People who have lost the left hand below the elbow, and whose build calls for a small hand, need a powered replacement that they can wear all day. The product is a myoelectric hand on its own forearm socket. It reads two muscles, one to open and one to close.

The wearer wants to hold a glass, pinch a pen, turn a key and carry a shopping bag. A grip has to last with the power off. A knock on the back of a straight finger mustn't wreck it. The wearer sets the thumb and the wrist with the other hand, and both must stay where they are put. The hand comes off the socket without tools. No straps may cross the elbow or shoulder.

The maker sells through prosthetists, who fit each socket to one limb and change a worn finger themselves. They stock surface electrodes of 27 x 18 x 10 mm and chargers for 7.4 V packs. The limb sweats. The hand is used in dry surroundings and needn't be waterproof.

| Target or limit | Value |
|---|---|
| Hands a year | 400 |
| Mass, hand with socket and battery | 700 g at most |
| Wrist joint to middle fingertip | 180 mm at most |
| Width across the knuckles | 85 mm at most |
| End of limb to wrist joint | 100 mm at most |
| Limb girth | 142 mm at the socket's mouth, 160 mm behind it |
| Opening, thumb to index | 65 mm at least |
| Full closing of a finger, free | 1.5 s at most |
| Driven force at a finger's pad | 10 N at least |
| Load a digit moves without pause | 0.3 kg |
| Static load on one finger's pad | 32 N |
| Static load sideways on a finger | 44 N |
| Static load on the thumb | 40 N |
| Carried in the closed hand | 152 N |
| Static load on the hand's frame | 500 N |
| Full grips on one charge | 500 |

**Design reasoning**

## What a fingertip asks of its drive

I take a finger of 75 mm: 35 mm from knuckle to middle joint and 40 mm to the tip. The middle joint follows the knuckle. With the finger straight it turns 1.65 times as fast, so a load on the pad, 8 mm from the tip, acts on the knuckle with a lever of 67 + 1.65 x 32 = 120 mm.

- Driven, 10 N: 1.2 N m at the knuckle.
- Without pause, 0.3 kg: 2.9 N x 120 mm = 0.35 N m.
- Static, 32 N: 3.8 N m. On a crank arm of 6.1 mm that is 630 N in the link.

The static load is three times the driven one, so the drive must lock itself. The motor needn't hold it.

## Where five motors fit

| Choice | Option | At the brief's limits | Result |
|---|---|---|---|
| Motors | One for all four fingers | The same 10 mm motor, geared for four times the force, closes in 4.8 s | Too slow |
| | One per digit | 1.2 s | Chosen |
| Place | In the finger | A 32 mm motor leaves 3 mm between the joints for its screw | No room |
| | In the palm | Four drives at 17 mm pitch | Chosen |
| Layout | Motor in line with its screw | 52 mm to the screw's end, 5 mm for a coupling and 32 mm for the motor make 89 mm from the knuckle; the little finger has 68.5 mm above the wrist foot. The hand grows to about 183 mm | Too long |
| | Motor beside its screw | 57 mm | Chosen |
| Middle joint | Its own motor | Four more motors, 59 g | Too heavy |
| | A rod from the knuckle | One moulded piece | Chosen |

The thumb's motor lies in the thumb and swings with it, as the four finger drives fill the palm.

## From motor to knuckle

The gearmotor is 10 mm across and gives 3.5 mN m/A through 36:1. A 1:1 spur pair of 25 teeth, module 0.4, turns a Tr 4 x 1 screw.

- Force: at the 1 A limit, 3.5 x 36 x 0.8 x 0.95 = 96 mN m at the screw. With 37% screw efficiency and 1 mm lead, the nut pulls 220 N.
- Torque: 220 N x 6.1 mm = 1.3 N m, or 11 N at the pad of a straight finger. A bent finger presses harder.
- Speed: 20,200 rpm / 36 moves the nut 9.3 mm/s. Its 11.2 mm stroke takes 1.2 s.
- Locking: the lead angle is 5.2 degrees, which holds while friction stays above 0.09. The 37% assumes 0.15, so a grip lasts with the power off; a greased, shaken thread is still to be tried.

A 4 x 9 x 4 mm thrust ball bearing takes the pull. A push on the back of a digit goes onto a bronze bush in a steel lid. In the open hand the nut stops on a dog-point screw, where the controller sets its zero.

## A finger that gives when knocked

The bronze link between nut and finger has a slot with 3.5 mm of travel. A knock folds the finger by about 30 degrees without moving the nut, and a spring round the coupling rod opens it again. A harder knock reaches the end of the slot and loads the bush; a knock test must show that bush, thread and rod survive it.

Under 32 N the rod carries 32 x 32 / 3.3 = 310 N. Link and rod together put about 910 N on the knuckle pin. Two steel inserts, 6 x 2.9 mm, spread it to 910 / (2 x 6 x 2.9) = 26 MPa in the nylon.

Each finger's base slides into a T-guide from the palm side. A ball and an M3 set screw lock it.

## A thumb that stays put

The thumb swings by hand between two detents, 74 degrees apart. Disc springs press its hub with 420 N between two friction washers: 2 x 0.3 x 420 N x 3.0 mm = 0.76 N m, to which the detent adds. That resists about 10 N sideways at the open thumb's tip; whether thumb and wrist stay put in use needs a trial. The thumb's nut pulls the end segment, and a steel link from the bracket bends the base joint with it. A tension spring takes up the play of the linkage.

## Holding on to the limb

A strap is ruled out, so the socket holds by suction: a 2 mm silicone liner, a one-way valve and electrodes sealed into the liner. The liner widens behind its mouth as the limb does. A bulkhead keeps sweat from the battery, which lies between limb and wrist.

## Pieces at 400 hands a year

Plastic pieces used three or four times per hand pay for a mould. The little finger's end segment and the thumb tip, one each, are moulded too, as they need the strength of glass-filled nylon. The covers have undercuts and the socket is made to one limb, so these are printed.

| Pieces | Material | Process | What it asks of the shape |
|---|---|---|---|
| Chassis, knuckle bases, gear housings | Aluminium 7075-T6 | Milled | Round inner corners, guides open to the palm |
| Finger segments, thumb tip | PA6-GF30 | Moulded, reamed | Draft, channel open to the palm |
| Coupling rods | PA6-GF30 | Moulded, reamed | Solid eyes, so no weld line crosses them |
| Covers, thumb shell, socket, hatch | PA12 | Powder printed, lacquered | Free form |
| Links at the nuts | Phosphor bronze | Investment cast | Slot broached or eyes reamed |
| Nuts, bushes | Phosphor bronze | Turned | Round stock |
| Lead screws, cheek inserts | Stainless steel 303 | Turned | Gear hobbed on the screw |
| Pivot and taper pins, lids | Steel 42CrMo4 | Turned; laser-cut | Nickel plate |
| Finger, thumb and palm pads | Rubber | Pressed | Bonded on |
| Liner | Silicone | Laid up on a printed limb model | No steel tool |

The chassis has a spine that is 5 mm thick in its middle, and 7.7 mm where it leaves the foot.

Bought: gearmotors, bearings, electrodes, valve, a 7.4 V 1,300 mAh pack, and a ball-locked wrist unit with a 24-tooth ratchet, which turns in 15 degree steps and frees the hand without tools. The electrodes have the stocked size but need a sealing groove; the maker must confirm that the stocked ones have it, and which plug the chargers have.

## Leads through a turning wrist

A four-pole coaxial connector carries supply, ground and the two muscle signals, so the wrist turns without end. Each motor has six thin leads to a board under the back cover. The thumb's leads are taped to its motor and tied to the chassis, with a loop between for the swing. The controller keeps the total under 4 A; the connector is rated at 5 A.

## Building and mending it

Drives and fingers are built on the bench. Each finger goes into its guide and is locked, then its drive is slid into the chassis and pinned to it. Wrist plate, coupling and palm cover follow, then thumb, gaiter, board, back cover and collar. The battery comes out through a hatch with two screws. The gaiter is buttoned in, and lifts for the thumb's stop and friction settings. A finger is changed in the reverse order: covers and thumb off, taper pin out, nut run back into its bore, lock loosened, finger out toward the palm.

## Against the brief

| Target | Verdict |
|---|---|
| 400 a year | Not costed; moulds are kept to repeated or highly loaded pieces and to rubber |
| 700 g | Missed: about 780 g estimated. Five motors weigh 74 g and the wrist unit 83 g. Leaving out the whole wrist unit, which the wearer needs, would save these 80 g but hardly more. Question to the buyer, to be settled before release: may the product weigh 80 g more, plus what a firmer hold on the limb adds? |
| Length 180 mm | Met, 162 mm |
| Width 85 mm | Met, about 74 mm over the covers' rim |
| Limb to wrist 100 mm | Met, 90 mm |
| Limb girth | Met: inside, the liner measures about 141 mm at the socket's mouth and 159 mm behind it |
| Opening 65 mm | Met, 76 mm |
| Closing 1.5 s | Met, 1.2 s |
| Driven 10 N | To be tested: 11 N by calculation with the finger straight, before friction in its joints |
| 0.3 kg without pause | To be tested for motor heat: 0.35 N m, against a rated 0.5 |
| 32 N on a pad | To be tested: 65 MPa under the coupling rod's pins is the highest pin pressure in the nylon |
| 44 N sideways | To be tested: at 31 mm, 1.4 N m on bushes 5.5 mm apart, or 250 N each; on the pad, 540 N each |
| 40 N on the thumb | To be tested: about 420 N on the screw; from the back, that is 26 MPa on the bush |
| 152 N carried | To be tested: 38 N per finger, 220 N in each link if it hangs at the middle joint |
| 500 N on the frame | To be tested: about 310 MPa estimated beside the spine's window, before the notch effect, if it acts across the hand at the knuckles; the alloy yields at about 500 |
| 500 grips | To be tested: five motors at 0.32 A for 1.4 s each way use 1.2 mAh, so 620 of 1,300 mAh before the electronics |

Weak spots, of which I accept only the second, as it keeps to the brief's 1.5 s:

- Suction alone doesn't carry the bag. 152 N over the limb's section of about 2,000 mm² would need 76 kPa, so the liner's shape and grip must take much of it. This needs a trial on the limb. If the socket slips, hand and bag fall together, so before release it must get what the model still lacks: rigid wings that grip above the elbow's condyles, without a strap. The trial must show that they hold 152 N; they cost mass and some bending of the elbow.
- 1.2 s is slow for catching something that falls. A 10 mm motor gives either this force or more speed.
- The palm stops the thumb before its range ends, and there the current limit has to stop the motor. This stays open: before release the controller must get an end of travel, counted by the encoder.

design.py (build123d, millimetres) builds the pieces and their assembly, and ends with product, the parts list, where each made piece names the folder of its shop programs. Its other words: bodies: what moves as one, the first standing still; joins: how the copies of a body hold; joints: a tree, each at 0 in the pose drawn; stops: copies that meet at the end of a range; loops: pins that close a linkage; couples: gears, screws, belts and cables; followers: pushed along until they touch; springs: their two ends; order: each copy with the way it comes from, and how far; show: about six seconds of the product at work; stands: false if it is held, hung or bolted down; mounted: what a wall, door or bench holds; slings: cloth or cord fast to two bodies; bends: pressed aside as the other moves; carries: the load of its use; yearly: how many are made in a year; spec: the ratings, loads, sizes and flows of such a product; drives: what moves each axis; tools: tool points with their payload; harnesses: wires and cables with their ends, holds and runs, cut to length. Part 1 of 3:

FILE: design.py
"""Myoelectric hand, small, left, with five lead-screw drives, on a below-elbow socket.

Z runs along the forearm, +X to the back of the hand and +Y to the thumb side.
A finger's base, proximal segment and drive have their origin on the knuckle pivot, its distal segment on the middle joint.
"""
import functools
import math
from bisect import bisect
from collections import namedtuple
from itertools import accumulate

from build123d import *


# ---------------------------------------------------------------- skeleton
WRIST_Z = 188  # wrist face above the socket's brim
Finger = namedtuple("Finger", "knuckle fan twist flexion size")
FINGERS = {
    "index": Finger((-1, 25, 82), 2.5, 4.5, 21, "long"),
    "middle": Finger((2, 8, 87), 0, 1.5, 16, "long"),
    "ring": Finger((2, -9, 84), -2.5, -1.5, 27, "long"),
    "little": Finger((1, -26, 81), -5, -4.5, 35, "short"),
}
PROXIMAL = 35
DISTAL = {"long": 40, "short": 35}
KNUCKLE_RANGE = 90
ROD_BASE, ROD_TIP, ROD_LENGTH = (7.1, 35), (6.5, -50), 34.9  # radius and angle from +Z; the ratio is 1.14
CRANK = (7.8, -35)  # drive pin on the proximal segment; its arm is 6.1 mm in the open hand and in the fist, and longer between
LINK_LENGTH, LINK_R, LINK_HEAD, LINK_GIVE = 9, 2.7, 6.4, 3.5  # the slot lets a knock fold the finger

SWING_AT, SWING_ARM = (-21.5, 18, 27), 18.5
OPPOSED, LATERAL = -6, 68  # the thumb's two positions, from square to the palm; opposed, it meets index and middle finger alike
SWING_RANGE = LATERAL - OPPOSED
THUMB_OPEN, THUMB_RANGE, THUMB_LEAN = 46, 60, 36  # the hand opens 76 mm, and is 122 mm wide with the thumb lateral
THUMB_JOINT, THUMB_TIP = (2, 48), 29  # end joint from the base joint; end segment
THUMB_CRANK, THUMB_ANCHOR, THUMB_ROD, THUMB_CLEVIS = (8, -60), (8, 112), 49.5, 5.4

# ---------------------------------------------------------------- finger
PIVOT_D, ROD_PIN_D, DRIVE_PIN_D = 3, 2, 2.5
ROD_PIN_L, DRIVE_PIN_L, THUMB_PIN_L, SPRING_PIN_L, KNURL_L = 8, 14, 17, 8.5, 2.2
TIP_HEAD, TIP_HOLLOW = (3.2, 0.5), (1.4, 0.3)
DRIVER_SLOT = (1, 0.45)  # wide, deep
PIVOT_HALF, PIVOT_HEAD, PIVOT_LENGTH, PIVOT_KNURL = 6.7, (4, 0.6), 12.8, 1.7  # the screw's cone seats in the pin's end, and leaves the cheeks free
# A knuckle's hardened pin is pressed into a knurled steel insert in each cheek. These spread the 910 N of a static 32 N at the pad to 26 MPa in the nylon
KNUCKLE_PIN_L, CHEEK_INSERT_D, CHEEK_INSERT_L, CHEEK_INSERT_Y = 14, 6, 2.9, 4.25
BUSH_D, BUSH_L, SLIP, RUN = 4.5, 2.5, 0.025, 0.03
TONGUE, CHANNEL, ROD_SLOT, BASE_SLOT = 8, 8.3, 2.8, -3
ROD_THICK, ROD_WIDE, ROD_EYE = 2.4, 2.8, 2.4
BOSS_R = 3.2
GUIDE_TOP, GUIDE_FLOOR, GUIDE_WIDE = -8.5, -11.5, 8.1  # T-guide of the knuckle base
TEE_D, TEE_HIGH, TEE_END = 11, 1.6, 1
BALL_D, BALL_AT, LOCK_Z, BASE_BACK, BASE_FRONT = 3, (0.2, -10.7), -8.3, 7.2, -2.1
# The return spring lies round the rod, between its collar and two ledges of the proximal segment. It presses with 4.1 N on the straight finger,
# 23 N mm against the 6 of its weight, and with 7.3 N in the fist, where its wire bears 770 MPa.
SPRING_D, SPRING_WIRE, SPRING_COILS, SPRING_FREE = 6.6, 0.55, 11, 32
SPRING_COLLAR, COLLAR_T, SPRING_GUIDE = 24, 1.2, 4.2
LEDGE_AT, LEDGE_SLOPE, LEDGE_UNDER, LEDGE_REACH = (3.2, 10.5), 20, 8.6, 3.2
PAD_FROM, PAD_BACK, PAD_BELLY, PAD_TIP, BONE_HALF, GLUE = 14, 2.8, -5, 6.5, 4, 0.05
DRAFT = 1
# Rows of a skin: z, palm side, back, y from, y to, fullness.
PROXIMAL_ROWS = [(-9, -8, 7.8, -7.2, 7.2, 6), (6, -8, 7.9, -7.2, 7.2, 5.5), (20, -7.2, 7.6, -7, 7, 4.5), (42, -6.2, 6.6, -6.8, 6.8, 4.5)]
SHIELD_ROWS = [(-10, -4, 8.4, -6.8, 6.8, 4.5), (8, -4, 8.7, -6.8, 6.8, 4.5), (27, -4, 8.1, -6.5, 6.5, 4)]
SHIELD_PLAN = [(-8, -12), (8, -12), (8, 7.5), (0, 19.5, 2), (-8, 7.5)]  # y, z
RIDGE, RIDGE_R, CHEEK_ROUND = [(5.9, 18), (5.1, 36)], 2.3, 1.8  # x, z of the axis of the ridge that runs on from the shield's point
PROXIMAL_SIDE = [(0, 0, 7), (12, 6, 0), (12, 32, 0), (3.4, 36, 3), (0, PROXIMAL, 4), (-5.6, 29, 0), (-12, 12, 0)]
PROXIMAL_ROOM = [(-13, -12), (13, -12), (13, 6), (7.9, 6.3), (7, 8.4), (6.9, 13), (5.6, 20), (5.2, 33), (13, 34.6), (13, 45), (-13, 45)]
DISTAL_SIDE = [(0.3, 0.8, 4.6), (12, 12, 0), (12, 50, 0), (-7.1, 50, 0), (-7.1, 9, 0), (-5, 4.2, 2.6)]  # the pad stands proud of its palm side
DISTAL_CHEEK = [(-13, -8), (13, -8), (13, 5.4), (0, 4.4), (-5, 5.5, 3), (-13, 10)]
DISTAL_SLOT = [(-13, -8), (2.2, -8), (2.2, 7.2), (-13, 7.8)]

# ---------------------------------------------------------------- drive
NUT_X, NUT_D, NUT_L, NUT_PIN, NUT_SLOT, NUT_SLOT_DEEP, NUT_THREAD = -7, 7, 30.5, 2.5, 3, 8.8, 17.5
LEAD_D, LEAD, LEAD_THREAD = 4, 1, (-43, -25)  # Tr 4 x 1
KEY_Z, KEY_SCREW, DOG, KEY_PLAY = -19, (3, 4), (2, 1.5), 0.1  # a dog-point screw pins each sleeve, and stands in the keyway of its nut
MODULE, TEETH, BACKLASH, GEAR_Z = 0.4, 25, 0.04, (-54, -52)
MOTOR_X = NUT_X + MODULE * TEETH
MOTOR_D, MOTOR_FACE, MOTOR_L, NOSE_D, NOSE_L, MOTOR_PCD = 10, -48.5, 32, 4, 2.3, 7
SHAFT_D, SHAFT_FLAT, HUB_D = 2, 0.8, 5
SLEEVE_BORE, SPIGOT_D, SLEEVE_D, SEAT_D, FLANGE_D, FLANGE_FLAT = 7.1, 8.6, 9.6, 9.8, 10.8, 5
SHOULDER_Z, BRIDGE_Z, PLATE_Z, SLEEVE_END, LID_Z = -22, -15.5, -51, -51.6, -54.5
BEARING_D, BEARING_L, BEARING_WASHER, BEARING_SEAT = 9, 4, 1.2, 9.1  # thrust bearing F4-9M
# A push on the back of a digit drives the screw's gear onto the flange of a greased bronze bush in the steel lid.
PILOT_D, END_PLAY, THRUST_D, THRUST_FLANGE = 2, 0.1, 3.2, 5
HOUSING_W, GEAR_ROOM, LID_T, LID_SCREW_Y, LID_HEAD, MOTOR_HEAD = 13.2, 11.2, 2.5, 5.1, 3, 2.4
HOUSING_X = (NUT_X + MOTOR_X) / 2
TAPER_L, TAPER_SMALL, TAPER_BIG = 6.6, 2.01, 2.14  # 1:50
TAPER_CROWN = 0.6  # the flat on the pin's crowned big end; pressed flush, the end lies within the nut's round and enters the sleeve
PRESS, PIN_FIT = 0.04, 0.02  # interferences; a knurl's crests stand about 0.1 further out
PINION_PLAY = 0.03  # the flat drives it and retaining compound holds it, as the gearhead bears no pressing

# ---------------------------------------------------------------- chassis, from the wrist face
FOOT_Z, FOOT_TOP, FOOT_R, FOOT_GAP = 6, 12.5, 19, 7
ROOT_X, ROOT_Z = -9.3, 14.8  # the spine is thicker where it leaves the foot
FOOT_SCREWS = [(x, y) for x in (-7, 3) for y in (-12.5, 12.5)]
SPINE_X, FLOOR_X, BRIDGE_X, BOARD_X = -17, -12, 8, 12
LANE_X, LANES = -14.8, [(13, 25.4), (16.4, 40)]  # y from, z to: the floor is sunk under the plunger's nut and the index drive
RAIL_Y, RAIL_Z, RAIL_X, RAIL_FRONT = 32.5, 47, 4, -7.2
HEEL_STEP = (-14, -12)  # x, y: the palm falls away toward the little finger
CHASSIS_PLAN = [(-16, FOOT_Z, 0), (16, FOOT_Z, 0), (19.2, 12.3, -3.2), (22, 15.5, 0), (24.5, 27, 0), (24.5, 36.5, 0), (23.2, 43, -3.2), (23.4, 52, -3.4), (27, RAIL_Z, 0),
                (RAIL_Y, RAIL_Z, 0), (RAIL_Y, 78.5, 0), (-RAIL_Y, 78.5, 0), (-RAIL_Y, RAIL_Z, 0), (-27, RAIL_Z, 0), (-22.1, 54, -4.9), (-17, 30, 0), (-14, 16.5, 0), (-16, 12.5, 0)]
WINDOW = (2, 24, 4.4, 11)  # y, z, wide, high; the thumb's plug passes on edge
RIM_ROOM, RIM_ROOM_DEEP = (13, 32, 52, 61.2), 0.8  # y and z from and to: the gaiter's inner lip lies here
CORNER_R, TIE_AT, TIE_LUG, TIE_D = 3.2, (7.1, 35), (4.5, 2, 5.4), 2.8
POSTS, POST_SIZE = [(0.4, 44), (-14.8, 44)], (4.2, 6)  # y, z of the board's screws: at one height, so that the spine bends without the board
HUB_Z, LUG_T, LUG_HALF, LUG_CHAMFER, SWING_PIN_D = (18.5, 30), 3, 4, 2.3, 4
# The upper lug is a barrel. Plate, disc springs and shaft drop down its bore once the thumb is in the fork; a drilled groove keys the plate.
BARREL_TOP, BARREL_HALF, BARREL_SIDE, BARREL_CHAMFER, BARREL_BORE, KEY_LOBE, FORK_LEAD = 37.4, 5, 6.6, 2.9, 8.2, (4.2, 2.5), 0.5
PLUNGER_Z, PLUNGER_L, SENSOR_AT, SENSOR_D, SENSOR_L = 20.6, 9, (9.5, 26.4), 3, 6
VIBRATOR_AT, VIBRATOR_D, VIBRATOR_T = (8.7, 20.7), 8, 2.7
COVER_SCREWS = {"palm": (-5, 57.5), "back": (0.5, 50.5)}  # x, z
COVER_SCREW_Y = 35.1

# ---------------------------------------------------------------- thumb
HUB_R, FORK_IN, FORK_OUT, ANCHOR_OUT, STOP_AT = 4.3, 8.5, 11, 12.6, (8.5, -4.9)
# Four nested pairs of disc springs, squeezed by 0.6 mm, press the hub with 420 N; a dry friction washer is bonded to each of its faces.
FRICTION_WASHER, PRESSURE_T = (4.1, 8, 0.5), 2.5
DISC, DISC_CONE, DISC_TRAVEL, DISC_PAIRS = (4.2, 8, 0.4), 0.2, 0.15, 4  # DIN 2093 A 8
DISC_PAIR = 2 * DISC[2] + DISC_CONE - DISC_TRAVEL
BRACKET_Z = (HUB_Z[0] + FRICTION_WASHER[2] - SWING_AT[2], 1.4)
HUB_TOP = SWING_AT[2] + BRACKET_Z[1]
PRESSURE_Z = HUB_TOP + FRICTION_WASHER[2]
PACK_TOP = PRESSURE_Z + PRESSURE_T + DISC_PAIRS * DISC_PAIR
# A spring from the bracket's tail to a pin in the shell pulls the thumb open with 22 to 48 N mm, against the 14 of its weight.
# It keeps every pin of the linkage, the thread and the thrust bearing on the flank that a grip loads, so the pad has no shake.
SPRING_TAIL, TAIL_R, TAIL_HOLE_D, SPRING_ANCHOR = (7.5, 105), 2.2, 2, (6.2, 7.2, 37.5)
THUMB_SPRING_D, THUMB_SPRING_COILS, THUMB_SPRING_FREE = 4, 37, 24
ANCHOR_THREAD, ANCHOR_HEAD, ANCHOR_R = 4, (5.6, 1), 3.7
TRUNNION_PAD, PAD_FILLET, TRUNNION_Y, TRUNNION_L, THUMB_HOUSING_TOP = (4.8, 6), 1.1, 8.35, 6, -41
THUMB_ROD_Y, THUMB_ROD_T = -6.8, 1.5
SHELL_SCREW = (7.4, -12.5)
KEY_BOSS = (NUT_X - 3, 0, 3.8)
THUMB_ROWS = [(9, -13.1, 12.6, -10.9, 11.8, 3.2, 3.2, 3.2, 4.5, 0), (22, -13.1, 12, -10.5, 11.8, 3, 2.8, 3, 4.5, 0), (34, -13.1, 11.4, -10, 11, 3, 2.8, 3, 4.5, 0),
              (41, -13, 10.6, -9.9, 10.6, 3.2, 3, 3.2, 4.5, 0)]
THUMB_TIP_ROWS = [(-7, -12, 6, -8.6, 8.6, 4), (5, -12, 6.2, -8.6, 8.6, 3.5), (14, -11, 4.8, -8.2, 8.2, 2.6), (THUMB_TIP - 7, -10.6, 2.6, -7.4, 7.4, 2.2)]
THUMB_PAD_FROM, THUMB_PAD_BACK, THUMB_BELLY = 11, 0.5, -7.5

# ---------------------------------------------------------------- covers
COVER_WALL, SEAM_GAP = 1.3, 0.2
# z, palm side, back, y from, y to, fullness of the palm's and the back's two corners, depth of the valleys between the knuckles
HAND_ROWS = [(3.2, -21.4, 21.4, -21.4, 21.4, 2, 2, 2, 2, 0), (10.5, -21.4, 21.4, -21.4, 21.4, 2, 2, 2, 2, 0), (18, -20.8, 20.6, -26, 26.5, 2.3, 2.5, 2.8, 2.2, 0),
             (26, -20, 19.6, -31, 32, 2.7, 3.3, 3.8, 2.2, 0), (38, -19.5, 18.4, -34, 34.2, 2.6, 3.6, 5, 2.1, 0), (50, -19.5, 18.2, -35.4, 35.4, 2.5, 3.8, 6, 2.3, 0),
             (62, -19.5, 17.6, -36, 35.8, 2.5, 4, 6, 2.9, 0.7), (74, -19, 15.2, -36.3, 35.7, 2.7, 4.4, 6, 3.9, 1.7), (83, -18, 13, -36.6, 35.4, 3.5, 5, 7, 4.2, 2),
             (92, -16, 11, -36.8, 35, 4, 5, 7, 4.5, 2)]
SEAM = [(-9.5, 95), (-10.5, 78), (-10, 70), (-6.5, 65), (-2.5, 61.5), (-1.2, 57.5), (-3.2, 54), (-5, 51), (-3.5, 46), (-1.8, 38), (-2, 20), (-2, -2)]
CROWN = [(45, 88), (35, 87), (25, 84.5), (17, 84), (8, 87.8), (-1, 84.6), (-9, 85), (-18, 82), (-26, 83), (-35, 86), (-45, 87)]  # y, z of the rim behind the knuckles
# The rim is rolled: a bead runs from the foot of one wing, behind the knuckles, to the foot of the other.
BEAD_R, BEAD = 0.9, [(-9.4, -33.8, 72), (-9.3, -35.2, 79), (-5.5, -36.4, 83.9), (1, -36.5, 85.8), (7, -36.1, 85.8), (10.5, -31.4, 84.3), (12.8, -25, 82.2), (11.2, -17.5, 81.6),
                     (12.5, -9, 84.4), (10.7, -1, 84.1), (11.9, 8, 87.2), (10.7, 16.5, 83.7), (11.8, 24, 83.7), (9.3, 30.6, 85.3), (5, 34.6, 86.3), (-1, 35.2, 85.7),
                     (-7.3, 35.2, 82.6), (-9.8, 35.1, 76.5), (-9.2, 35.1, 71)]
COVER_SIDE = [(-30, 0, 0), (30, 0, 0), (30, 96, 0), (-0.5, 75.5, 10.5), (-11.5, 66, 0), (-30, 66, 0)]
BUTTON_Z, BUTTON_SIZE, BUTTON_X, SWITCH_Z = 41, (7, 10), (17.2, 18.3), 38
PALM_PAD = [(-9, 30, 5), (10, 48, -14), (20, 65, 2.5), (8, 68, 3), (-10, 64, 4)]  # y, z, radius
PALM_PAD_T = 1.2
# Sections of the gaiter: web (x, z), heel (x, z), y from, y to, fullness on those two sides.
GAITER_ROWS = [(-8, 60, -4, 16, 0, 23, 2.2, 2.6), (-21, 57, -20, 12, 0, 33.5, 2.3, 3.2), (-28, 53, -39, 11, 2, 34.5, 2.4, 3), (-33, 50.5, -51, 15.5, 2, 35, 2.6, 3.8),
               (-37, 50, -58.5, 27, 2.6, 34, 2.8, 3.8), (-41, 53.8, -64.4, 36.9, 4.3, 30.4, 3.8, 3)]
# Rubber of 30 Shore A, not bonded: its grooved rim is buttoned into the palm cover, and lifts for the thumb's two adjustments.
# The lip of its cuff is stretched 5% behind a rib of the thumb's shell.
GAITER_WALL, CUFF_Z, CUFF_GRIP, CUFF_RIB = 1.2, 20.6, 0.6, (0.8, 1.4)
RIM_LAP, RIM_T = 2.2, 1  # of the lip outside the cover and the one behind it
PLEAT_X, PLEAT_WIDE = -24.6, 4.4  # the pleat pays out what the lateral thumb needs
PLEAT_PLAN = [(9, 29, 15.5), (9, 37, 15.5)]  # y, z, radius
BOARD_T = 0.8
BOARD_PLAN = [(-22, 23.5), (-10, 22.5, -1), (-9, 19), (6, 18, -1), (7, 6.5), (13.5, 6.5), (13.5, 54), (-27.5, 54), (-27.5, 33), (-26.5, 29.5)]  # y, z
# y, z of the mouths of the board's sockets
SOCKETS = {"index": (7.5, 54), "middle": (-2.5, 54), "ring": (-12.5, 54), "little": (-22.5, 54), "thumb": (-14.6, 23.5), "wrist": (-1.5, 19), "sensor": (13.5, 23), "vibrator": (13.5, 16.3)}

# ---------------------------------------------------------------- wrist and socket
COLLAR_D, COLLAR_H, PLATE_D, PLATE_RIM = 50.5, 10, 44, 3
STUD_D, COAX_D, INSERT_D, INSERT_L, STUB_D, STUB_L = 16, 12, 36, 19, 28, 14  # quick-release wrist unit
SERRATIONS, SERRATION_DEEP, SERRATION_Z, INSERT_PLAY = 60, 0.7, -5, 0.06  # the insert slips into the ring, and its collar lies on the ends of the teeth
STUD_LOCK_X, INSERT_STEP, LOCK_GROOVE = 11.5, -1.9, (37.1, 0.7)
O_RING, O_RING_Z, O_RING_GROOVE = (42.5, 1), 1, 1.3  # squeezed by a fifth under the collar
RING_D, RING_L, RING_FLANGE = 40, 17, (49, 1.5)
SOCKET_WALL, LINER_WALL, BRIM_Z, DRY_Z = 2.2, 2, 5, 90  # a bulkhead shuts the limb off from the dry room, which begins at DRY_Z
SOCKET_TOP = WRIST_Z - RING_FLANGE[1]
SOCKET_ROWS = [(BRIM_Z, -23, 25, -29, 29, 2), (30, -28.5, 26.5, -32, 32, 2), (60, -26.5, 28, -33.6, 33.6, 2), (100, -26, 29.5, -31, 31, 2),
               (135, -24.5, 27.5, -27, 27, 2), (165, -22.6, 24, -23.4, 23.4, 2), (SOCKET_TOP, -22.8, 22.8, -22.8, 22.8, 2)]
# A suction socket: the soft liner lies on the socket's wall, widens behind its mouth, and is sealed round both electrodes and the valve
LINER_ROWS = [(2, -20.7, 22.7, -26.7, 26.7, 2), (8, -21.4, 22.9, -27.1, 27.1, 2), (28, -26.1, 24.1, -29.5, 29.5, 2), (50, -24.6, 25.1, -25.4, 25.4, 2.3),
              (72, -23.6, 25, -24, 24, 2.4), (84, -21, 23, -21.5, 21.5, 2.2)]
LINER_DOME, ANCHOR_SPOTS = 16, [(-25, 14, -106), (-28.3, 32, -88), (25.5, 14, 94), (26.5, 32, 93)]  # x, z, angle from +Z
POST_D, POST_L, POST_HEAD, POST_DEEP = 4, 2, (10, 0.8), 4.3  # binding posts keep the liner in when the limb is drawn out
SEAL = 0.2  # the liner's openings are smaller than what stands in them, by this much a side
VALVE_AT, VALVE_LEAN, VALVE_D, VALVE_L, VALVE_FLANGE = (135, 20.6, 80), 75, 7, 8, (10, 0.8)  # angle, radius, z
FOAM, FOAM_SQUEEZE = (10, 2, 40), 0.6
ELECTRODE, ELECTRODE_AT = (18, 10, 27), (20, 60)  # sizes; y of its face, z
# An electrode is buttoned into the liner, flush with a flattened site: the window's edge fills its groove, squeezed by SEAL on the floor and on both flanks.
ELECTRODE_GROOVE, ELECTRODE_FRAME, SITE_RAMP = (1.2, 3.6, 1.5), (2, 5), 30  # from and to behind its face, deep; the liner's frame, wide and thick; degrees
LEAD_WAY, LEAD_WAY_D = ((-1, 27.2, 71), (10, 24.5, 94)), 6
LEAD_SEAL_AT, LEAD_SEAL_D, LEAD_SEAL_L, ELECTRODE_LEAD_D = 11, 6.8, 5, 1.8  # a bung in each way keeps sweat out of the dry room
BATTERY, BATTERY_Z, BATTERY_PLAY = (18, 35, 52), 103, 0.8  # the play lets the pack swell
HATCH, HATCH_T, HATCH_LEDGE, HATCH_SCREWS = (-16.5, 12, 93.5, 164), 2, 2.2, [(30.9, 98), (23.6, 159.4)]  # x and z from and to; y, z of the screws
PORT_Z, PORT_X, PORT_D, PORT_FLANGE, PORT_L = 139, -23.5, 11, (17, 2.4), 12.5
PORT_STEP, PORT_LEADS = (4, 1.2), 2.7  # its leads leave a step of the barrel rearward, and so pass the socket's hole ahead of it
FUSE_BOARD, COAX_PINS = (22, 21, 1), [(1.6, y) for y in (3.81, 1.27, -1.27, -3.81)]


# ================================================================ geometry
def polar(radius, angle):
    """(x, z) of a point, its angle counted from +Z toward +X."""
    return radius * math.sin(math.radians(angle)), radius * math.cos(math.radians(angle))


def heading(a, b):
    return math.degrees(math.atan2(b[0] - a[0], b[1] - a[1]))


def four_bar(anchor, pivot, crank, rod):
    """Flexion of a segment on pivot whose crank is tied to anchor by a rod."""
    span = math.dist(anchor, pivot)
    corner = math.degrees(math.acos((span**2 + crank[0] ** 2 - rod**2) / (2 * span * crank[0])))
    return -heading(pivot, anchor) % 360 - corner + crank[1]


def at(point, angle=0, y=0):
    """A place in the XZ plane, its Z axis turned toward +X."""
    return Pos(point[0], y, point[1]) * Rot(0, angle, 0)


def aim(origin, way):
    return Plane(origin, z_dir=way).location


def outline(corners):
    """A face round (u, v, radius) circles, taken anticlockwise; radius 0 is a sharp corner, a negative one a hollow."""
    rings = [(Vector(c[0], c[1]), c[2] if len(c) > 2 else 0) for c in corners]
    lines = []
    for (a, ra), (b, rb) in zip(rings, rings[1:] + rings[:1]):
        out = (b - a).normalized().rotate(Axis.Z, -math.degrees(math.acos((ra - rb) / (b - a).length)))
        lines.append((a + out * ra, b + out * rb))
    edges = []
    for (a, b), (c, _) in zip(lines, lines[1:] + lines[:1]):
        edges.append(Edge.make_line(a, b))
        if (c - b).length > 1e-6:
            edges.append(Edge.make_tangent_arc(b, b - a, c))
    return Face(Wire(edges))


def flowing(curve, corners):
    """A face between a smooth curve and the corners that close it."""
    chain = [curve[-1], *corners, curve[0]]
    return Face(Wire([Edge.make_spline([Vector(p) for p in curve]), *(Edge.make_line(a, b) for a, b in zip(chain, chain[1:]))]))


def along_x(corners, x0, x1):
    """A prism of a (y, z) outline."""
    return Solid.extrude(Plane.YZ.offset(x0) * outline(corners), (x1 - x0, 0, 0))


def along_y(corners, y0, y1):
    """A prism of an (x, z) outline."""
    return Solid.extrude(Plane.XZ.offset(-y0) * outline(corners), (0, y1 - y0, 0))


def along_z(corners, z0, z1):
    """A prism of an (x, y) outline."""
    return Solid.extrude(Plane.XY.offset(z0) * outline(corners), (0, 0, z1 - z0))


def oblong(u0, u1, v0, v1, r=0):
    return [(u0 + r, v0 + r, r), (u1 - r, v0 + r, r), (u1 - r, v1 - r, r), (u0 + r, v1 - r, r)]


def block(x0, x1, y0, y1, z0, z1):
    return along_z(oblong(x0, x1, y0, y1), z0, z1)


def turned(profile):
    """A solid of (radius, z) corners about Z."""
    return Solid.revolve(Plane.XZ * outline(profile), 360, Axis.Z)


def drafted(corners, width, x=6):
    """The room that a side core leaves: an (x, z) outline, of that width at x and wider toward the palm."""
    half = [width / 2 + (x - end) * math.tan(math.radians(0.6)) for end in (-40, 15)]
    return along_y(corners, -10, 10) & along_z([(-40, -half[0]), (15, -half[1]), (15, half[1]), (-40, half[0])], -60, 60)


def even(rows, count):
    """Rows at even steps, on curves that pass through the given ones and never overshoot them."""
    steps = [math.hypot(b[0] - a[0], max(abs(v - u) for u, v in zip(a[1:5], b[1:5]))) for a, b in zip(rows, rows[1:])]
    rates = [[(v - u) / h for u, v in zip(a, b)] for a, b, h in zip(rows, rows[1:], steps)]
    slopes = [rates[0], *([2 * p * q / (p + q) if p * q > 0 else 0 for p, q in zip(a, b)] for a, b in zip(rates, rates[1:])), rates[-1]]
    run, out = [0, *accumulate(steps)], []
    for i in range(count):
        s = i * run[-1] / (count - 1)
        k = min(bisect(run, s), len(steps)) - 1
        t, h = (s - run[k]) / steps[k], steps[k]
        out.append([(1 + 2 * t) * (1 - t) ** 2 * a + t * (1 - t) ** 2 * h * p + t * t * (3 - 2 * t) * b + t * t * (t - 1) * h * q
                    for a, b, p, q in zip(rows[k], rows[k + 1], slopes[k], slopes[k + 1])])
    return out


def section(row, draft=0, points=12):
    """The outline of a row: two halves that meet on its middle plane and lean in from there by the draft."""
    z, x0, x1, y0, y1, *shape = row
    *corners, valley = shape if len(shape) > 1 else shape * 4 + [0]
    x, y, half = (x0 + x1) / 2, (y0 + y1) / 2, (x1 - x0) / 2
    crest = FINGERS["middle"].knuckle[1]
    pitch = crest - FINGERS["ring"].knuckle[1]
    edges = []
    for wide, (palm, back) in ((y1 - y, corners[1::2]), (y0 - y, corners[::2])):
        lean, fine = math.tan(math.radians(draft)) * abs(wide), []
        for k in range(401):
            c, s = math.cos(k * math.pi / 400), abs(math.sin(k * math.pi / 400))
            n = back if c > 0 else palm
            r = (abs(c) ** n + s**n) ** (-1 / n)
            dip = valley * max(c * r, 0) ** 6 * math.sin(math.pi * (y + wide * s * r - crest) / pitch) ** 2
            fine.append(Vector(x + (half - lean * s * r) * c * r - dip, y + wide * s * r, z))
        run = [0, *accumulate((b - a).length for a, b in zip(fine, fine[1:]))]
        spots = [(bisect(run, s := run[-1] * k / points) - 1, s) for k in range(1, points)]
        through = [fine[0], *(fine[i] + (fine[i + 1] - fine[i]) * ((s - run[i]) / (run[i + 1] - run[i])) for i, s in spots), fine[-1]]
        ways = [Vector(-lean, way * wide, 0).normalized() * (run[-1] / points) for way in (1, -1)]
        edges.append(Edge.make_spline(through, ways, parameters=list(range(points + 1)), scale=False))
    return Wire(edges)


def skin(rows, wall=0, dome=0, draft=0, points=12, count=12, past=0):
    """A smooth solid along Z through rows, smaller all round by wall; a dome closes its top, and past runs it on below."""
    rows = rows if dome else even(rows, count)
    near = [(rows[max(k - 1, 0)], rows[min(k + 1, len(rows) - 1)]) for k in range(len(rows))]
    rows = [(r[0], *(r[i] + wall * math.hypot(1, (b[i] - a[i]) / (b[0] - a[0])) * (1 if i % 2 else -1) for i in range(1, 5)), *r[5:]) for r, (a, b) in zip(rows, near)]
    rows[0] = (rows[0][0] - past, *rows[0][1:])
    if dome:
        z, x0, x1, y0, y1, n = rows[-1]
        x, y = (x0 + x1) / 2, (y0 + y1) / 2
        for angle in (15, 30, 45, 60, 72, 83):
            f = math.cos(math.radians(angle))
            rows.append((z + (dome - wall) * math.sin(math.radians(angle)), x + (x0 - x) * f, x + (x1 - x) * f, y + (y0 - y) * f, y + (y1 - y) * f, n))
    return Solid.make_loft([section(row, draft, points) for row in (even(rows, 24) if dome else rows)])


class Hole(namedtuple("Hole", "at along d depth kind drilled sink pitch", defaults=("drill", 0, 0, 0))):
    """A hole from its mouth. kind: drill, ream or tap; drilled: depth of a blind hole's drill; sink: diameter of its chamfer."""

    @property
    def lead(self):
        return self.pitch or {1.6: 0.35, 2: 0.4, 3: 0.5, 4: 0.7}[self.d]

    @property
    def drill(self):
        return round(20 * ({"drill": self.d, "ream": self.d - (0.1 if self.d < 4 else 0.2)}.get(self.kind) or self.d - self.lead)) / 20

    def room(self):
        r, core = self.d / 2, self.drill / 2
        mouth = [(self.sink / 2, -1), (self.sink / 2, 0), (r, self.sink / 2 - r)] if self.sink else [(r, 0)]
        end = [(core, self.depth), (core, self.drilled), (0, self.drilled + 0.39 * core)] if self.drilled else [(0, self.depth)]
        return aim(self.at, self.along) * turned([(0, mouth[0][1]), *dict.fromkeys([*mouth, (r, self.depth), *end])])

    def thread(self):
        return {"male": False, "d": self.d, "pitch": self.lead, "from": self.at, "to": tuple(Vector(self.at) + Vector(self.along) * self.depth)}


X, Y, Z = (1, 0, 0), (0, 1, 0), (0, 0, 1)
NEG_X, NEG_Y, NEG_Z = (-1, 0, 0), (0, -1, 0), (0, 0, -1)


def cross_hole(point, d, half, sink=0):
    """A reamed hole across a finger."""
    return Hole((point[0], half, point[1]), NEG_Y, d, 2 * half, "ream", sink=sink)


def driver_slot(top):
    wide, deep = DRIVER_SLOT
    return block(-5, 5, -wide / 2, wide / 2, top - deep, top + 1)


def rooms(holes):
    return [hole.room() for hole in holes]


# ================================================================ places
HAND = Pos(0, 0, WRIST_Z)
KNUCKLES = {name: Pos(*f.knuckle) * Rot(-f.fan, 0, f.twist) for name, f in FINGERS.items()}


def drive_places(knuckle, crank, flexion, link=LINK_LENGTH):
    pin = polar(crank[0], crank[1] - flexion)
    nut = (NUT_X, pin[1] - math.sqrt(link**2 - (pin[0] - NUT_X) ** 2))
    return {"knuckle": knuckle, "segment": knuckle * Rot(0, -flexion, 0), "nut": knuckle * at(nut), "link": knuckle * at(nut, heading(nut, pin))}


def middle_bend(flexion):
    return four_bar(polar(ROD_BASE[0], ROD_BASE[1] + flexion), (0, PROXIMAL), ROD_TIP, ROD_LENGTH)


def finger_places(name):
    flexion = FINGERS[name].flexion
    places = drive_places(HAND * KNUCKLES[name], CRANK, flexion)
    anchor = polar(ROD_BASE[0], ROD_BASE[1] + flexion)
    bend = middle_bend(flexion)
    x, z = polar(ROD_TIP[0], ROD_TIP[1] - bend)
    lean = heading(anchor, (x, z + PROXIMAL))
    up = Vector(polar(1, -LEDGE_SLOPE))
    seat = (Vector(LEDGE_AT) - Vector(anchor)).dot(up) / Vector(polar(1, lean)).dot(up)
    proximal = places["segment"]
    rod = proximal * at(anchor, lean)
    return places | {"distal": proximal * at((0, PROXIMAL), -bend), "rod": rod, "spring": rod * Pos(0, 0, seat), "spring length": SPRING_COLLAR - seat}


SWING = HAND * Pos(*SWING_AT[:2])
BRACKET = HAND * Pos(*SWING_AT) * Rot(0, 0, 180 - OPPOSED)
THUMB = BRACKET * at((SWING_ARM, 0), THUMB_LEAN)
ANCHOR_AT, TAIL_AT = ((SWING_ARM + x, z) for x, z in (polar(*THUMB_ANCHOR), polar(*SPRING_TAIL)))


def thumb_spring(lean):
    """Place in the thumb and length of its spring, from the edge of the bracket's tail to the pin."""
    x, z = polar(SPRING_TAIL[0], SPRING_TAIL[1] - lean)
    tail = Vector(x, (FORK_IN + FORK_OUT) / 2, z)
    span = Vector(SPRING_ANCHOR) - tail
    return aim(tail, span) * Pos(0, 0, TAIL_R), span.length - TAIL_R - ROD_PIN_D / 2


def thumb_places():
    anchor = polar(THUMB_ANCHOR[0], THUMB_ANCHOR[1] - THUMB_LEAN)
    bend = four_bar(anchor, THUMB_JOINT, THUMB_CRANK, THUMB_ROD)
    pin = tuple(a + b for a, b in zip(THUMB_JOINT, polar(THUMB_CRANK[0], THUMB_CRANK[1] - bend)))
    spring, length = thumb_spring(THUMB_LEAN)
    places = drive_places(THUMB * at(THUMB_JOINT), THUMB_CRANK, bend, THUMB_CLEVIS)
    return places | {"rod": THUMB * at(anchor, heading(anchor, pin), THUMB_ROD_Y), "spring": THUMB * spring, "spring length": length}


DIGITS = {name: finger_places(name) for name in FINGERS} | {"thumb": thumb_places()}
BOARD = HAND * Plane((BOARD_X, 0, 0), x_dir=Y, z_dir=X).location


# ================================================================ finger
BASE_SIDE = [(BASE_FRONT, GUIDE_FLOOR + 0.05, 0), (BASE_BACK, GUIDE_FLOOR + 0.05, 0), (BASE_BACK - 5, 2.5, 5), (*polar(*ROD_BASE), 2.4), (0, 0, BOSS_R), (BASE_FRONT - 2.2, -3.4, -2.2)]
BASE_HOLES = {"pivot": cross_hole((0, 0), BUSH_D, TONGUE / 2), "rod": cross_hole(polar(*ROD_BASE), ROD_PIN_D, TONGUE / 2),
              "ball": Hole((BALL_AT[0], 0, GUIDE_FLOOR), Z, BALL_D + 0.1, 5, drilled=5),
              "lock": Hole((BASE_BACK, 0, LOCK_Z), NEG_X, 3, BASE_BACK - BASE_FRONT, "tap"), "gate": Hole((BASE_FRONT, 0, LOCK_Z), X, BALL_D + 0.1, BALL_AT[0] - BASE_FRONT)}


def make_knuckle_base():
    with BuildPart() as base:
        add(along_y(BASE_SIDE, -TONGUE / 2, TONGUE / 2))
        foot = TEE_D / 2 - 0.05
        add(along_z([(BASE_FRONT, -foot, 0), (TEE_END, 0, foot), (BASE_FRONT, foot, 0)], GUIDE_FLOOR + 0.05, GUIDE_FLOOR + TEE_HIGH))
        add(block(-10, 10, -ROD_SLOT / 2, ROD_SLOT / 2, BASE_SLOT, 12), mode=Mode.SUBTRACT)
        add(rooms(BASE_HOLES.values()), mode=Mode.SUBTRACT)
    return base.part


def pivot_rooms(z):
    """A pivot's hole before it is reamed, the seat of its head and the countersink of its screw."""
    seat = PIVOT_HALF - PIVOT_HEAD[1]
    r, head = PIVOT_D / 2 - 0.2, PIVOT_HEAD[0] / 2 + 0.1
    return aim((0, 0, z), Y) * turned([(0, -10), (head + 0.1, -10), (head, -PIVOT_HALF - 0.2), (r, -PIVOT_HALF + 0.6), (r, seat), (head, seat), (head + 0.1, 10), (0, 10)])


INSERT_HOLE, INSERT_CORE = cross_hole((0, 0), CHEEK_INSERT_D, 9), cross_hole((0, 0), CHEEK_INSERT_D - 0.6, 10)
PROXIMAL_HOLES = [INSERT_HOLE, cross_hole((0, PROXIMAL), PIVOT_D, 8), cross_hole(polar(*CRANK), DRIVE_PIN_D, 8)]


def proximal_room(palm=PROXIMAL_ROOM[0][0]):
    """The channel, less a ledge for the spring on each side of the rod."""
    tip, root = (tuple(Vector(LEDGE_AT) + Vector(polar(reach, 90 - LEDGE_SLOPE)))[:2] for reach in (-LEDGE_REACH, 5))
    ledge = [(tip[0], LEDGE_UNDER + 0.1), (root[0], LEDGE_UNDER), root, tip]
    channel = drafted([(palm if x < 0 else x, z) for x, z in PROXIMAL_ROOM], CHANNEL)
    return channel - along_y(ledge, ROD_SLOT / 2, 10) - along_y(ledge, -10, -ROD_SLOT / 2)


@functools.cache
def proximal_form():
    with BuildPart() as form:
        add(skin(PROXIMAL_ROWS, draft=DRAFT, count=6))
        add(skin(SHIELD_ROWS, draft=DRAFT, count=5) & along_x(SHIELD_PLAN, 0, 12))  # raised shield on the back
        add(at(RIDGE[0], heading(*RIDGE)) * Solid.make_cylinder(RIDGE_R, math.dist(*RIDGE)))
        half = PROXIMAL_ROWS[0][4] + 0.1
        cheeks = along_y(PROXIMAL_SIDE, -half, half)
        add(cheeks.fillet(CHEEK_ROUND, cheeks.edges().filter_by(Axis.Y, reverse=True)), mode=Mode.INTERSECT)
        add([INSERT_CORE.room(), pivot_rooms(PROXIMAL)], mode=Mode.SUBTRACT)
    return form.part


def make_proximal_segment():
    with BuildPart() as segment:
        add(proximal_form())
        add(proximal_room(), mode=Mode.SUBTRACT)
        add(rooms(PROXIMAL_HOLES), mode=Mode.SUBTRACT)
    return segment.part


@functools.cache
def distal_skin(size):
    tip = DISTAL[size]
    rows = [(-7, -8.6, 6.2, -6.8, 6.8, 4), (4, -8.6, 6.5, -6.8, 6.8, 3.4), (14, -8, 6.4, -6.8, 6.8, 2.6), (tip - 15, -7.8, 5.6, -6.5, 6.5, 2.4), (tip - 6, -7.2, 3.8, -5.7, 5.7, 2.2)]
    return skin(rows, dome=6, draft=DRAFT)


def bone(tip, belly=PAD_BELLY, gap=0):
    """The tongue of an end segment that its pad is glued over."""
    half = BONE_HALF + gap
    return Solid.make_loft([Plane.YZ.offset(x) * outline([(-half - flare, 0, 0), (half + flare, 0, 0), (0, tip - PAD_TIP - 5.5, half - 1 + flare)]).outer_wire()
                            for x, flare in ((belly - gap, -0.5), (29, 1.5))], ruled=True)


def pad_zone(tip, start=PAD_FROM, back=PAD_BACK, belly=PAD_BELLY, gap=0):
    """Where an end segment is rubber: its palm side and its tip."""
    nail = tip - PAD_TIP
    zone = [(-20, start - 1.5 + gap, 0), (back - 1.5, start + 2, 1.5 - gap), (back + 3, nail - 3, -3 - gap), (20, nail + 2 + gap, 0), (20, 60, 0), (-20, 60, 0)]
    return along_y(zone, -12, 12) - bone(tip, belly, gap)


def distal_rooms(size):
    """The rod's slot, and the pocket that cores out the bone."""
    end = DISTAL[size] - PAD_TIP - 6
    return [drafted(DISTAL_SLOT, ROD_SLOT, 2), drafted([(-13, 10), (3.6, 10.4), (2.6, end - 0.5), (-13, end)], 3.6, 2)]


DISTAL_HOLES = [cross_hole((0, 0), BUSH_D, 5), cross_hole(polar(*ROD_TIP), ROD_PIN_D, 5)]


@functools.cache
def distal_form(size):
    with BuildPart() as form:
        add(distal_skin(size))
        add([along_y(DISTAL_CHEEK, TONGUE / 2, 10), along_y(DISTAL_CHEEK, -10, -TONGUE / 2)], mode=Mode.SUBTRACT)
        add(along_y(DISTAL_SIDE, -10, 10), mode=Mode.INTERSECT)
        add(pad_zone(DISTAL[size]), mode=Mode.SUBTRACT)
        x, z = polar(*ROD_TIP)
        add(Hole((x, TIP_HEAD[1] - TONGUE / 2, z), NEG_Y, TIP_HEAD[0] + 0.2, 5).room(), mode=Mode.SUBTRACT)  # seat of the tip pin's head
    return form.part


def make_distal_segment(size="long"):
    with BuildPart() as segment:
        add(distal_form(size))
        add(distal_rooms(size), mode=Mode.SUBTRACT)
        add(rooms(DISTAL_HOLES), mode=Mode.SUBTRACT)
    return segment.part


def make_short_distal_segment():
    return make_distal_segment("short")


def make_tip_pad(size="long"):
    with BuildPart() as pad:
        add(distal_skin(size))
        add(pad_zone(DISTAL[size], gap=GLUE), mode=Mode.INTERSECT)
    return pad.part


def make_short_tip_pad():
    return make_tip_pad("short")


ROD_FLANK = [(SPRING_GUIDE / 2, 4), (SPRING_GUIDE / 2, SPRING_COLLAR + 0.5), (ROD_WIDE / 2, SPRING_COLLAR + 3), (ROD_WIDE / 2, ROD_LENGTH - 2 * ROD_EYE)]
ROD_SIDE = [(0, 0, ROD_EYE), *ROD_FLANK, (0, ROD_LENGTH, ROD_EYE), *((-x, z) for x, z in ROD_FLANK[::-1])]
ROD_HOLES = [cross_hole((0, z), ROD_PIN_D + 0.05, 2) for z in (0, ROD_LENGTH)]


def coupling_rod_form():
    """Moulded with solid eyes, so that no weld line crosses them."""
    with BuildPart() as form:
        add(along_y(ROD_SIDE, -ROD_THICK / 2, ROD_THICK / 2))
        with BuildSketch(Plane.XY.offset(SPRING_COLLAR)):  # collar for the return spring, which goes on over the lower eye
            Circle(SPRING_D / 2 + 0.1)
        extrude(amount=COLLAR_T, taper=20)
    return form.part


def make_coupling_rod():
    with BuildPart() as rod:
        add(coupling_rod_form())
        add(rooms(ROD_HOLES), mode=Mode.SUBTRACT)
    return rod.part


def pin_profile(d, length, knurl=KNURL_L, lead=0.2):
    """A pin from its tip; its last part is knurled."""
    r, big = (d - RUN) / 2, (d + PIN_FIT) / 2
    return [(r - lead, 0), (r, 1.5 * lead), (r, length - knurl - 0.2), (big, length - knurl), (big, length)]


PIVOT_THREAD = Hole((0, 0, -PIVOT_LENGTH), Z, 2, 5.2, "tap", drilled=6.4, sink=2.6)
PIVOT_PROFILE = [*((r, z - PIVOT_LENGTH) for r, z in pin_profile(PIVOT_D, PIVOT_LENGTH - PIVOT_HEAD[1], PIVOT_KNURL, 0.06)), (PIVOT_HEAD[0] / 2, -PIVOT_HEAD[1]), (PIVOT_HEAD[0] / 2, 0)]


def solid_of(profile):
    return turned([(0, profile[0][1]), *profile, (0, profile[-1][1])])


def make_pivot_pin():
    with BuildPart() as pin:
        add(solid_of(PIVOT_PROFILE))
        add(PIVOT_THREAD.room(), mode=Mode.SUBTRACT)
    return pin.part


PINS = {"Drive pin": pin_profile(DRIVE_PIN_D, DRIVE_PIN_L), "Thumb pin": pin_profile(DRIVE_PIN_D, THUMB_PIN_L), "Spring pin": pin_profile(ROD_PIN_D, SPRING_PIN_L),
        "Tip pin": [*pin_profile(ROD_PIN_D, ROD_PIN_L - TIP_HEAD[1]), (TIP_HEAD[0] / 2, ROD_PIN_L - TIP_HEAD[1]), (TIP_HEAD[0] / 2, ROD_PIN_L)]}
HOOK_AT, HOOK_WIDE, HOOK_D = 4.8, 0.8, 1.6  # groove for the hook of the thumb's spring


def make_pin(name):
    with BuildPart() as pin:
        add(solid_of(PINS[name]))
    return pin.part


def make_tip_pin():
    with BuildPart() as pin:
        add(make_pin("Tip pin"))
        add(Hole((0, 0, ROD_PIN_L), NEG_Z, *TIP_HOLLOW, drilled=TIP_HOLLOW[1]).room(), mode=Mode.SUBTRACT)
    return pin.part


def make_spring_pin():
    with BuildPart() as pin:
        add(make_pin("Spring pin"))
        add(turned(oblong(HOOK_D / 2, ROD_PIN_D, HOOK_AT - HOOK_WIDE / 2, HOOK_AT + HOOK_WIDE / 2)), mode=Mode.SUBTRACT)
    return pin.part


BUSH_BORE, CHEEK_INSERT_BORE = PIVOT_D + RUN, PIVOT_D - 0.01


def make_pivot_bush():
    return make_ring(BUSH_BORE, BUSH_D + PRESS, BUSH_L)


def make_knuckle_bush():
    """Plain and bonded: it leaves the thin aluminium eyes unstressed, and the retaining compound parts the two metals."""
    return make_ring(BUSH_BORE, BUSH_D - SLIP, BUSH_L)


def make_cheek_insert():
    return make_ring(CHEEK_INSERT_BORE, CHEEK_INSERT_D + PRESS, CHEEK_INSERT_L)


def make_spring(d, wire, length):
    with BuildPart() as spring:
        with BuildSketch():
            Circle(d / 2)
            Circle(d / 2 - wire, mode=Mode.SUBTRACT)
        extrude(amount=length)
    return spring.part


def make_return_spring(finger="index"):
    return make_spring(SPRING_D, SPRING_WIRE, DIGITS[finger]["spring length"])


LINK_HOLE = cross_hole((0, LINK_LENGTH), DRIVE_PIN_D + RUN, 4)
LINK_SLOT = [(0, z, TAPER_BIG / 2 + RUN) for z in (0, LINK_GIVE)]
THUMB_CLEVIS_HOLES = [cross_hole((0, 0), TAPER_BIG, 2), cross_hole((0, THUMB_CLEVIS), DRIVE_PIN_D, 4)]


def clevis_link_casting(slotted=True):
    length = LINK_LENGTH if slotted else THUMB_CLEVIS
    with BuildPart() as link:
        half = NUT_SLOT / 2 - 0.1
        add(along_y([(0, 0, LINK_R), (0, length, LINK_R)], -half, half))
        with BuildSketch(Plane((0, 0, length), z_dir=Y)):  # cheeks of the head
            Circle(LINK_R - 0.2)
        extrude(amount=LINK_HEAD / 2, both=True)
        if slotted:
            add(along_y([(x, z, r - 0.2) for x, z, r in LINK_SLOT], -4, 4), mode=Mode.SUBTRACT)
    return link.part


def make_clevis_link():
    with BuildPart() as link:
        add(clevis_link_casting())
        add([LINK_HOLE.room(), along_y(LINK_SLOT, -4, 4)], mode=Mode.SUBTRACT)
    return link.part


def make_thumb_clevis():
    """The thumb is driven both ways, so its link has no slot"""
    with BuildPart() as link:
        add(clevis_link_casting(slotted=False))
        add(rooms(THUMB_CLEVIS_HOLES), mode=Mode.SUBTRACT)
    return link.part


TAPER_PROFILE = [(TAPER_SMALL / 2 - 0.15, -TAPER_L / 2), (TAPER_SMALL / 2, 0.3 - TAPER_L / 2), (TAPER_BIG / 2, TAPER_L / 2)]
TAPER_END = [(TAPER_CROWN / 2, NUT_D / 2), TAPER_PROFILE[-1]]


def make_taper_pin():
    with BuildPart() as pin:
        add(solid_of([*TAPER_PROFILE, TAPER_END[0]]))
    return pin.part


# ================================================================ drive
NUT_END = NUT_PIN - NUT_L

NUT_PROFILE = [(NUT_D / 2 - 0.3, NUT_END), (NUT_D / 2, NUT_END + 0.3), (NUT_D / 2, NUT_PIN)]
NUT_BORE = Hole((0, 0, NUT_END), Z, LEAD_D, NUT_THREAD, "tap", drilled=NUT_THREAD + 3, pitch=LEAD)
NUT_HOLES = [cross_hole((0, 0), 2, 4), Hole((0, -4, 0), Y, 2.1, 4, "ream")]  # a stepped seat for the taper pin
# The keyway's rear end is the stop at which an open digit homes; at its front end the nut has withdrawn into its bore.
NUT_OPEN, NUT_WITHDRAWN = drive_places(Location(), CRANK, 0)["nut"].position.Z, GUIDE_FLOOR - NUT_PIN - 0.1
KEYWAY = [(0, KEY_Z - z + KEY_PLAY / 2, (DOG[0] + KEY_PLAY) / 2) for z in (NUT_OPEN, NUT_WITHDRAWN)]
KEYWAY_FLOOR = SPIGOT_D / 2 - DOG[1] - KEY_PLAY


def make_spindle_nut():
    with BuildPart() as nut:
        add(solid_of(NUT_PROFILE))
        add(block(-5, 5, -NUT_SLOT / 2, NUT_SLOT / 2, NUT_PIN - NUT_SLOT_DEEP, 5), mode=Mode.SUBTRACT)
        add(along_x(KEYWAY, -NUT_D, -KEYWAY_FLOOR), mode=Mode.SUBTRACT)
        add(rooms([NUT_BORE, *NUT_HOLES]), mode=Mode.SUBTRACT)
    return nut.part


def gear_face():
    """Involute teeth of 20 degrees, the first on +X."""
    pitch = MODULE * TEETH / 2
    base, root, tip = pitch * math.cos(math.radians(20)), pitch - 1.25 * MODULE, pitch + MODULE

    def involute(r):
        angle = math.acos(min(base / r, 1))
        return math.tan(angle) - angle

    def point(r, tooth, side):
        angle = 2 * math.pi * tooth / TEETH + side * ((math.pi * MODULE / 2 - BACKLASH) / (2 * pitch) + involute(pitch) - involute(r))
        return Vector(r * math.cos(angle), r * math.sin(angle))

    edges = []
    for k in range(TEETH):
        edges += [Edge.make_three_point_arc(*(point(r, k, -1) for r in (root, pitch, tip))), Edge.make_line(point(tip, k, -1), point(tip, k, 1)),
                  Edge.make_three_point_arc(*(point(r, k, 1) for r in (tip, pitch, root))), Edge.make_line(point(root, k, 1), point(root, k + 1, -1))]
    return Face(Wire(edges))


LEAD_PROFILE = [(HUB_D / 2, GEAR_Z[1]), (HUB_D / 2, SLEEVE_END), (LEAD_D / 2, SLEEVE_END), (LEAD_D / 2, LEAD_THREAD[1] - 0.45), (LEAD_D / 2 - 0.45, LEAD_THREAD[1])]
PILOT_PROFILE = [(PILOT_D / 2 - 0.2, LID_Z - LID_T + 0.2), (PILOT_D / 2 - 0.02, LID_Z - LID_T + 0.4), (PILOT_D / 2 - 0.02, GEAR_Z[0])]


def make_lead_screw():
    with BuildPart() as screw:
        extrude(Pos(0, 0, GEAR_Z[0]) * gear_face(), amount=GEAR_Z[1] - GEAR_Z[0], dir=Z)
        add([solid_of(LEAD_PROFILE), solid_of(PILOT_PROFILE)])
    return screw.part


def d_section(play=0):
    return Face(Wire.make_circle(SHAFT_D / 2 + play)) & outline(oblong(-2, SHAFT_FLAT + play, -2, 2))


PINION_TOP = PLATE_Z - 0.3


def make_pinion():
    with BuildPart() as pinion:
        extrude(Pos(0, 0, GEAR_Z[0]) * gear_face(), amount=GEAR_Z[1] - GEAR_Z[0], dir=Z)
        with BuildSketch(Plane.XY.offset(GEAR_Z[1])):
            Circle(HUB_D / 2)
        extrude(amount=PINION_TOP - GEAR_Z[1])
        extrude(d_section(PINION_PLAY / 2), amount=-GEAR_Z[0], dir=NEG_Z, mode=Mode.SUBTRACT)
    return pinion.part


SLEEVE_TOP, SEAT_TOP = GUIDE_FLOOR - 0.1, THUMB_HOUSING_TOP
SLEEVE_PROFILE = [(FLANGE_D / 2, SLEEVE_END), (FLANGE_D / 2, PLATE_Z), ((SEAT_D + PRESS) / 2, PLATE_Z), ((SEAT_D + PRESS) / 2, SEAT_TOP), (SLEEVE_D / 2, SEAT_TOP + 0.5),
                  (SLEEVE_D / 2, SHOULDER_Z), ((SPIGOT_D - SLIP) / 2, SHOULDER_Z), ((SPIGOT_D - SLIP) / 2, SLEEVE_TOP - 0.5), (SPIGOT_D / 2 - 0.25, SLEEVE_TOP)]
DOG_HOLE = Hole((-SPIGOT_D / 2, 0, KEY_Z), X, DOG[0] + 0.05, 1.5)


def make_guide_sleeve():
    with BuildPart() as sleeve:
        add(solid_of(SLEEVE_PROFILE))
        add(rooms([Hole((0, 0, SLEEVE_END), Z, SLEEVE_BORE, -SLEEVE_END), Hole((0, 0, SLEEVE_END), Z, BEARING_SEAT, BEARING_L, sink=BEARING_SEAT + 0.4), DOG_HOLE]), mode=Mode.SUBTRACT)
        add(block(-FLANGE_D, -FLANGE_FLAT, -5, 5, SLEEVE_END, PLATE_Z), mode=Mode.SUBTRACT)  # the flat clocks the housing
    return sleeve.part


HOUSING_PLAN = [(NUT_X, 0, HOUSING_W / 2), (MOTOR_X, 0, HOUSING_W / 2)]
LID_SCREWS = [(HOUSING_X, -LID_SCREW_Y), (HOUSING_X, LID_SCREW_Y)]
TRUNNION_Z = -THUMB_JOINT[1]
TRUNNION_HOLES = [Hole((HOUSING_X, side * TRUNNION_Y, TRUNNION_Z), (0, -side, 0), PIVOT_D - 0.02, 3.4, "ream", drilled=4) for side in (1, -1)]
MOTOR_HOLES = [Hole((MOTOR_X, side * MOTOR_PCD / 2, PLATE_Z), Z, 1.7, MOTOR_FACE - PLATE_Z, sink=MOTOR_HEAD) for side in (-1, 1)]


def housing_holes(top):
    return [Hole((NUT_X, 0, PLATE_Z), Z, SEAT_D, top - PLATE_Z, "ream"), Hole((MOTOR_X, 0, PLATE_Z), Z, NOSE_D, MOTOR_FACE - PLATE_Z, "ream"),
            *(Hole((x, y, LID_Z), Z, 1.6, 4.1, "tap", drilled=5) for x, y in LID_SCREWS)]


def make_gear_housing(top=MOTOR_FACE):
    with BuildPart() as housing:
        add(along_z(HOUSING_PLAN, LID_Z, top))
        with BuildSketch(Plane.XY.offset(LID_Z)):
            with Locations((NUT_X, 0), (MOTOR_X, 0)):
                Circle(GEAR_ROOM / 2)
        extrude(amount=PLATE_Z - LID_Z, mode=Mode.SUBTRACT)
        add(block(NUT_X - GEAR_ROOM / 2 - 0.1, NUT_X - FLANGE_FLAT - SLIP, -2.6, 2.6, SLEEVE_END, PLATE_Z))  # ledge for the sleeve's flat
        add(rooms([*housing_holes(top), *MOTOR_HOLES]), mode=Mode.SUBTRACT)
    return housing.part


def make_thumb_housing():
    """The thumb's gear housing is deeper, and hangs in the bracket by two trunnions."""
    with BuildPart() as housing:
        add(make_gear_housing(THUMB_HOUSING_TOP))
        half, high, flank = TRUNNION_PAD[0] / 2, TRUNNION_PAD[1] / 2, HOUSING_W / 2
        r = PAD_FILLET
        pad = [(-half - r - 0.2, flank), (0, flank - 0.5), (half + r + 0.2, flank), (half + r, flank + r, -r), (half, TRUNNION_Y), (-half, TRUNNION_Y), (-half - r, flank + r, -r)]
        add([Pos(HOUSING_X, 0, TRUNNION_Z) * Rot(0, 0, angle) * along_z(pad, -high, high) for angle in (0, 180)])
        add(rooms([Hole((MOTOR_X, 0, MOTOR_FACE), Z, MOTOR_D + 0.4, 10), *TRUNNION_HOLES]), mode=Mode.SUBTRACT)
        add(block(NUT_X, MOTOR_X, -2.2, 2.2, MOTOR_FACE, 0), mode=Mode.SUBTRACT)
    return housing.part


LID_R, LID_EAR = GEAR_ROOM / 2 + 0.3, LID_HEAD / 2 + 0.4
LID_PLAN = [(NUT_X, 0, LID_R), (*LID_SCREWS[0], LID_EAR), (MOTOR_X, 0, LID_R), (*LID_SCREWS[1], LID_EAR)]
LID_HOLES = [Hole((NUT_X, 0, 0), Z, THRUST_D, LID_T, "ream"), *(Hole((x, y, 0), Z, 1.7, LID_T, sink=LID_HEAD) for x, y in LID_SCREWS)]


def make_gear_lid():
    with BuildPart() as lid:
        add(along_z(LID_PLAN, 0, LID_T))
        add(rooms(LID_HOLES), mode=Mode.SUBTRACT)
    return lid.part


THRUST_PROFILE = [(THRUST_D / 2 - 0.15, -LID_T), ((THRUST_D + PIN_FIT) / 2, 0.3 - LID_T), ((THRUST_D + PIN_FIT) / 2, 0), (THRUST_FLANGE / 2, 0), (THRUST_FLANGE / 2, GEAR_Z[0] - END_PLAY - LID_Z)]


def make_thrust_bush():
    with BuildPart() as bush:
        add(solid_of(THRUST_PROFILE))
        add(Hole((0, 0, -LID_T), Z, PILOT_D + PIN_FIT, 2 * LID_T).room(), mode=Mode.SUBTRACT)
    return bush.part


MOTOR_LEADS = MOTOR_L - 1.6
MOTOR_THREADS = [Hole((*polar(MOTOR_PCD / 2, angle), 0), Z, 1.6, 3.2, "tap") for angle in range(0, 360, 60)]  # two take screws, and so set where the leads point


def make_gearmotor():
    """Nose, planetary gearhead, coreless motor and encoder cap."""
    r = MOTOR_D / 2
    with BuildPart() as motor:
        add(turned([(SHAFT_D / 2 + 0.02, -NOSE_L), (NOSE_D / 2 - 0.01, -NOSE_L), (NOSE_D / 2 - 0.01, 0), (r, 0), (r, 12.5), (r - 0.3, 12.8), (r, 13.1), (r, 28.5), (r - 0.3, 28.8),
                    (r - 0.3, MOTOR_L), (0, MOTOR_L), (0, 3), (SHAFT_D / 2 + 0.02, 3)]))
        add(rooms(MOTOR_THREADS), mode=Mode.SUBTRACT)
    return motor.part


def make_motor_shaft():
    with BuildPart() as shaft:
        add(solid_of([(SHAFT_D / 2, PINION_TOP - MOTOR_FACE), (SHAFT_D / 2, 2.95)]))
        extrude(d_section(), amount=MOTOR_FACE - GEAR_Z[0], dir=NEG_Z)
    return shaft.part
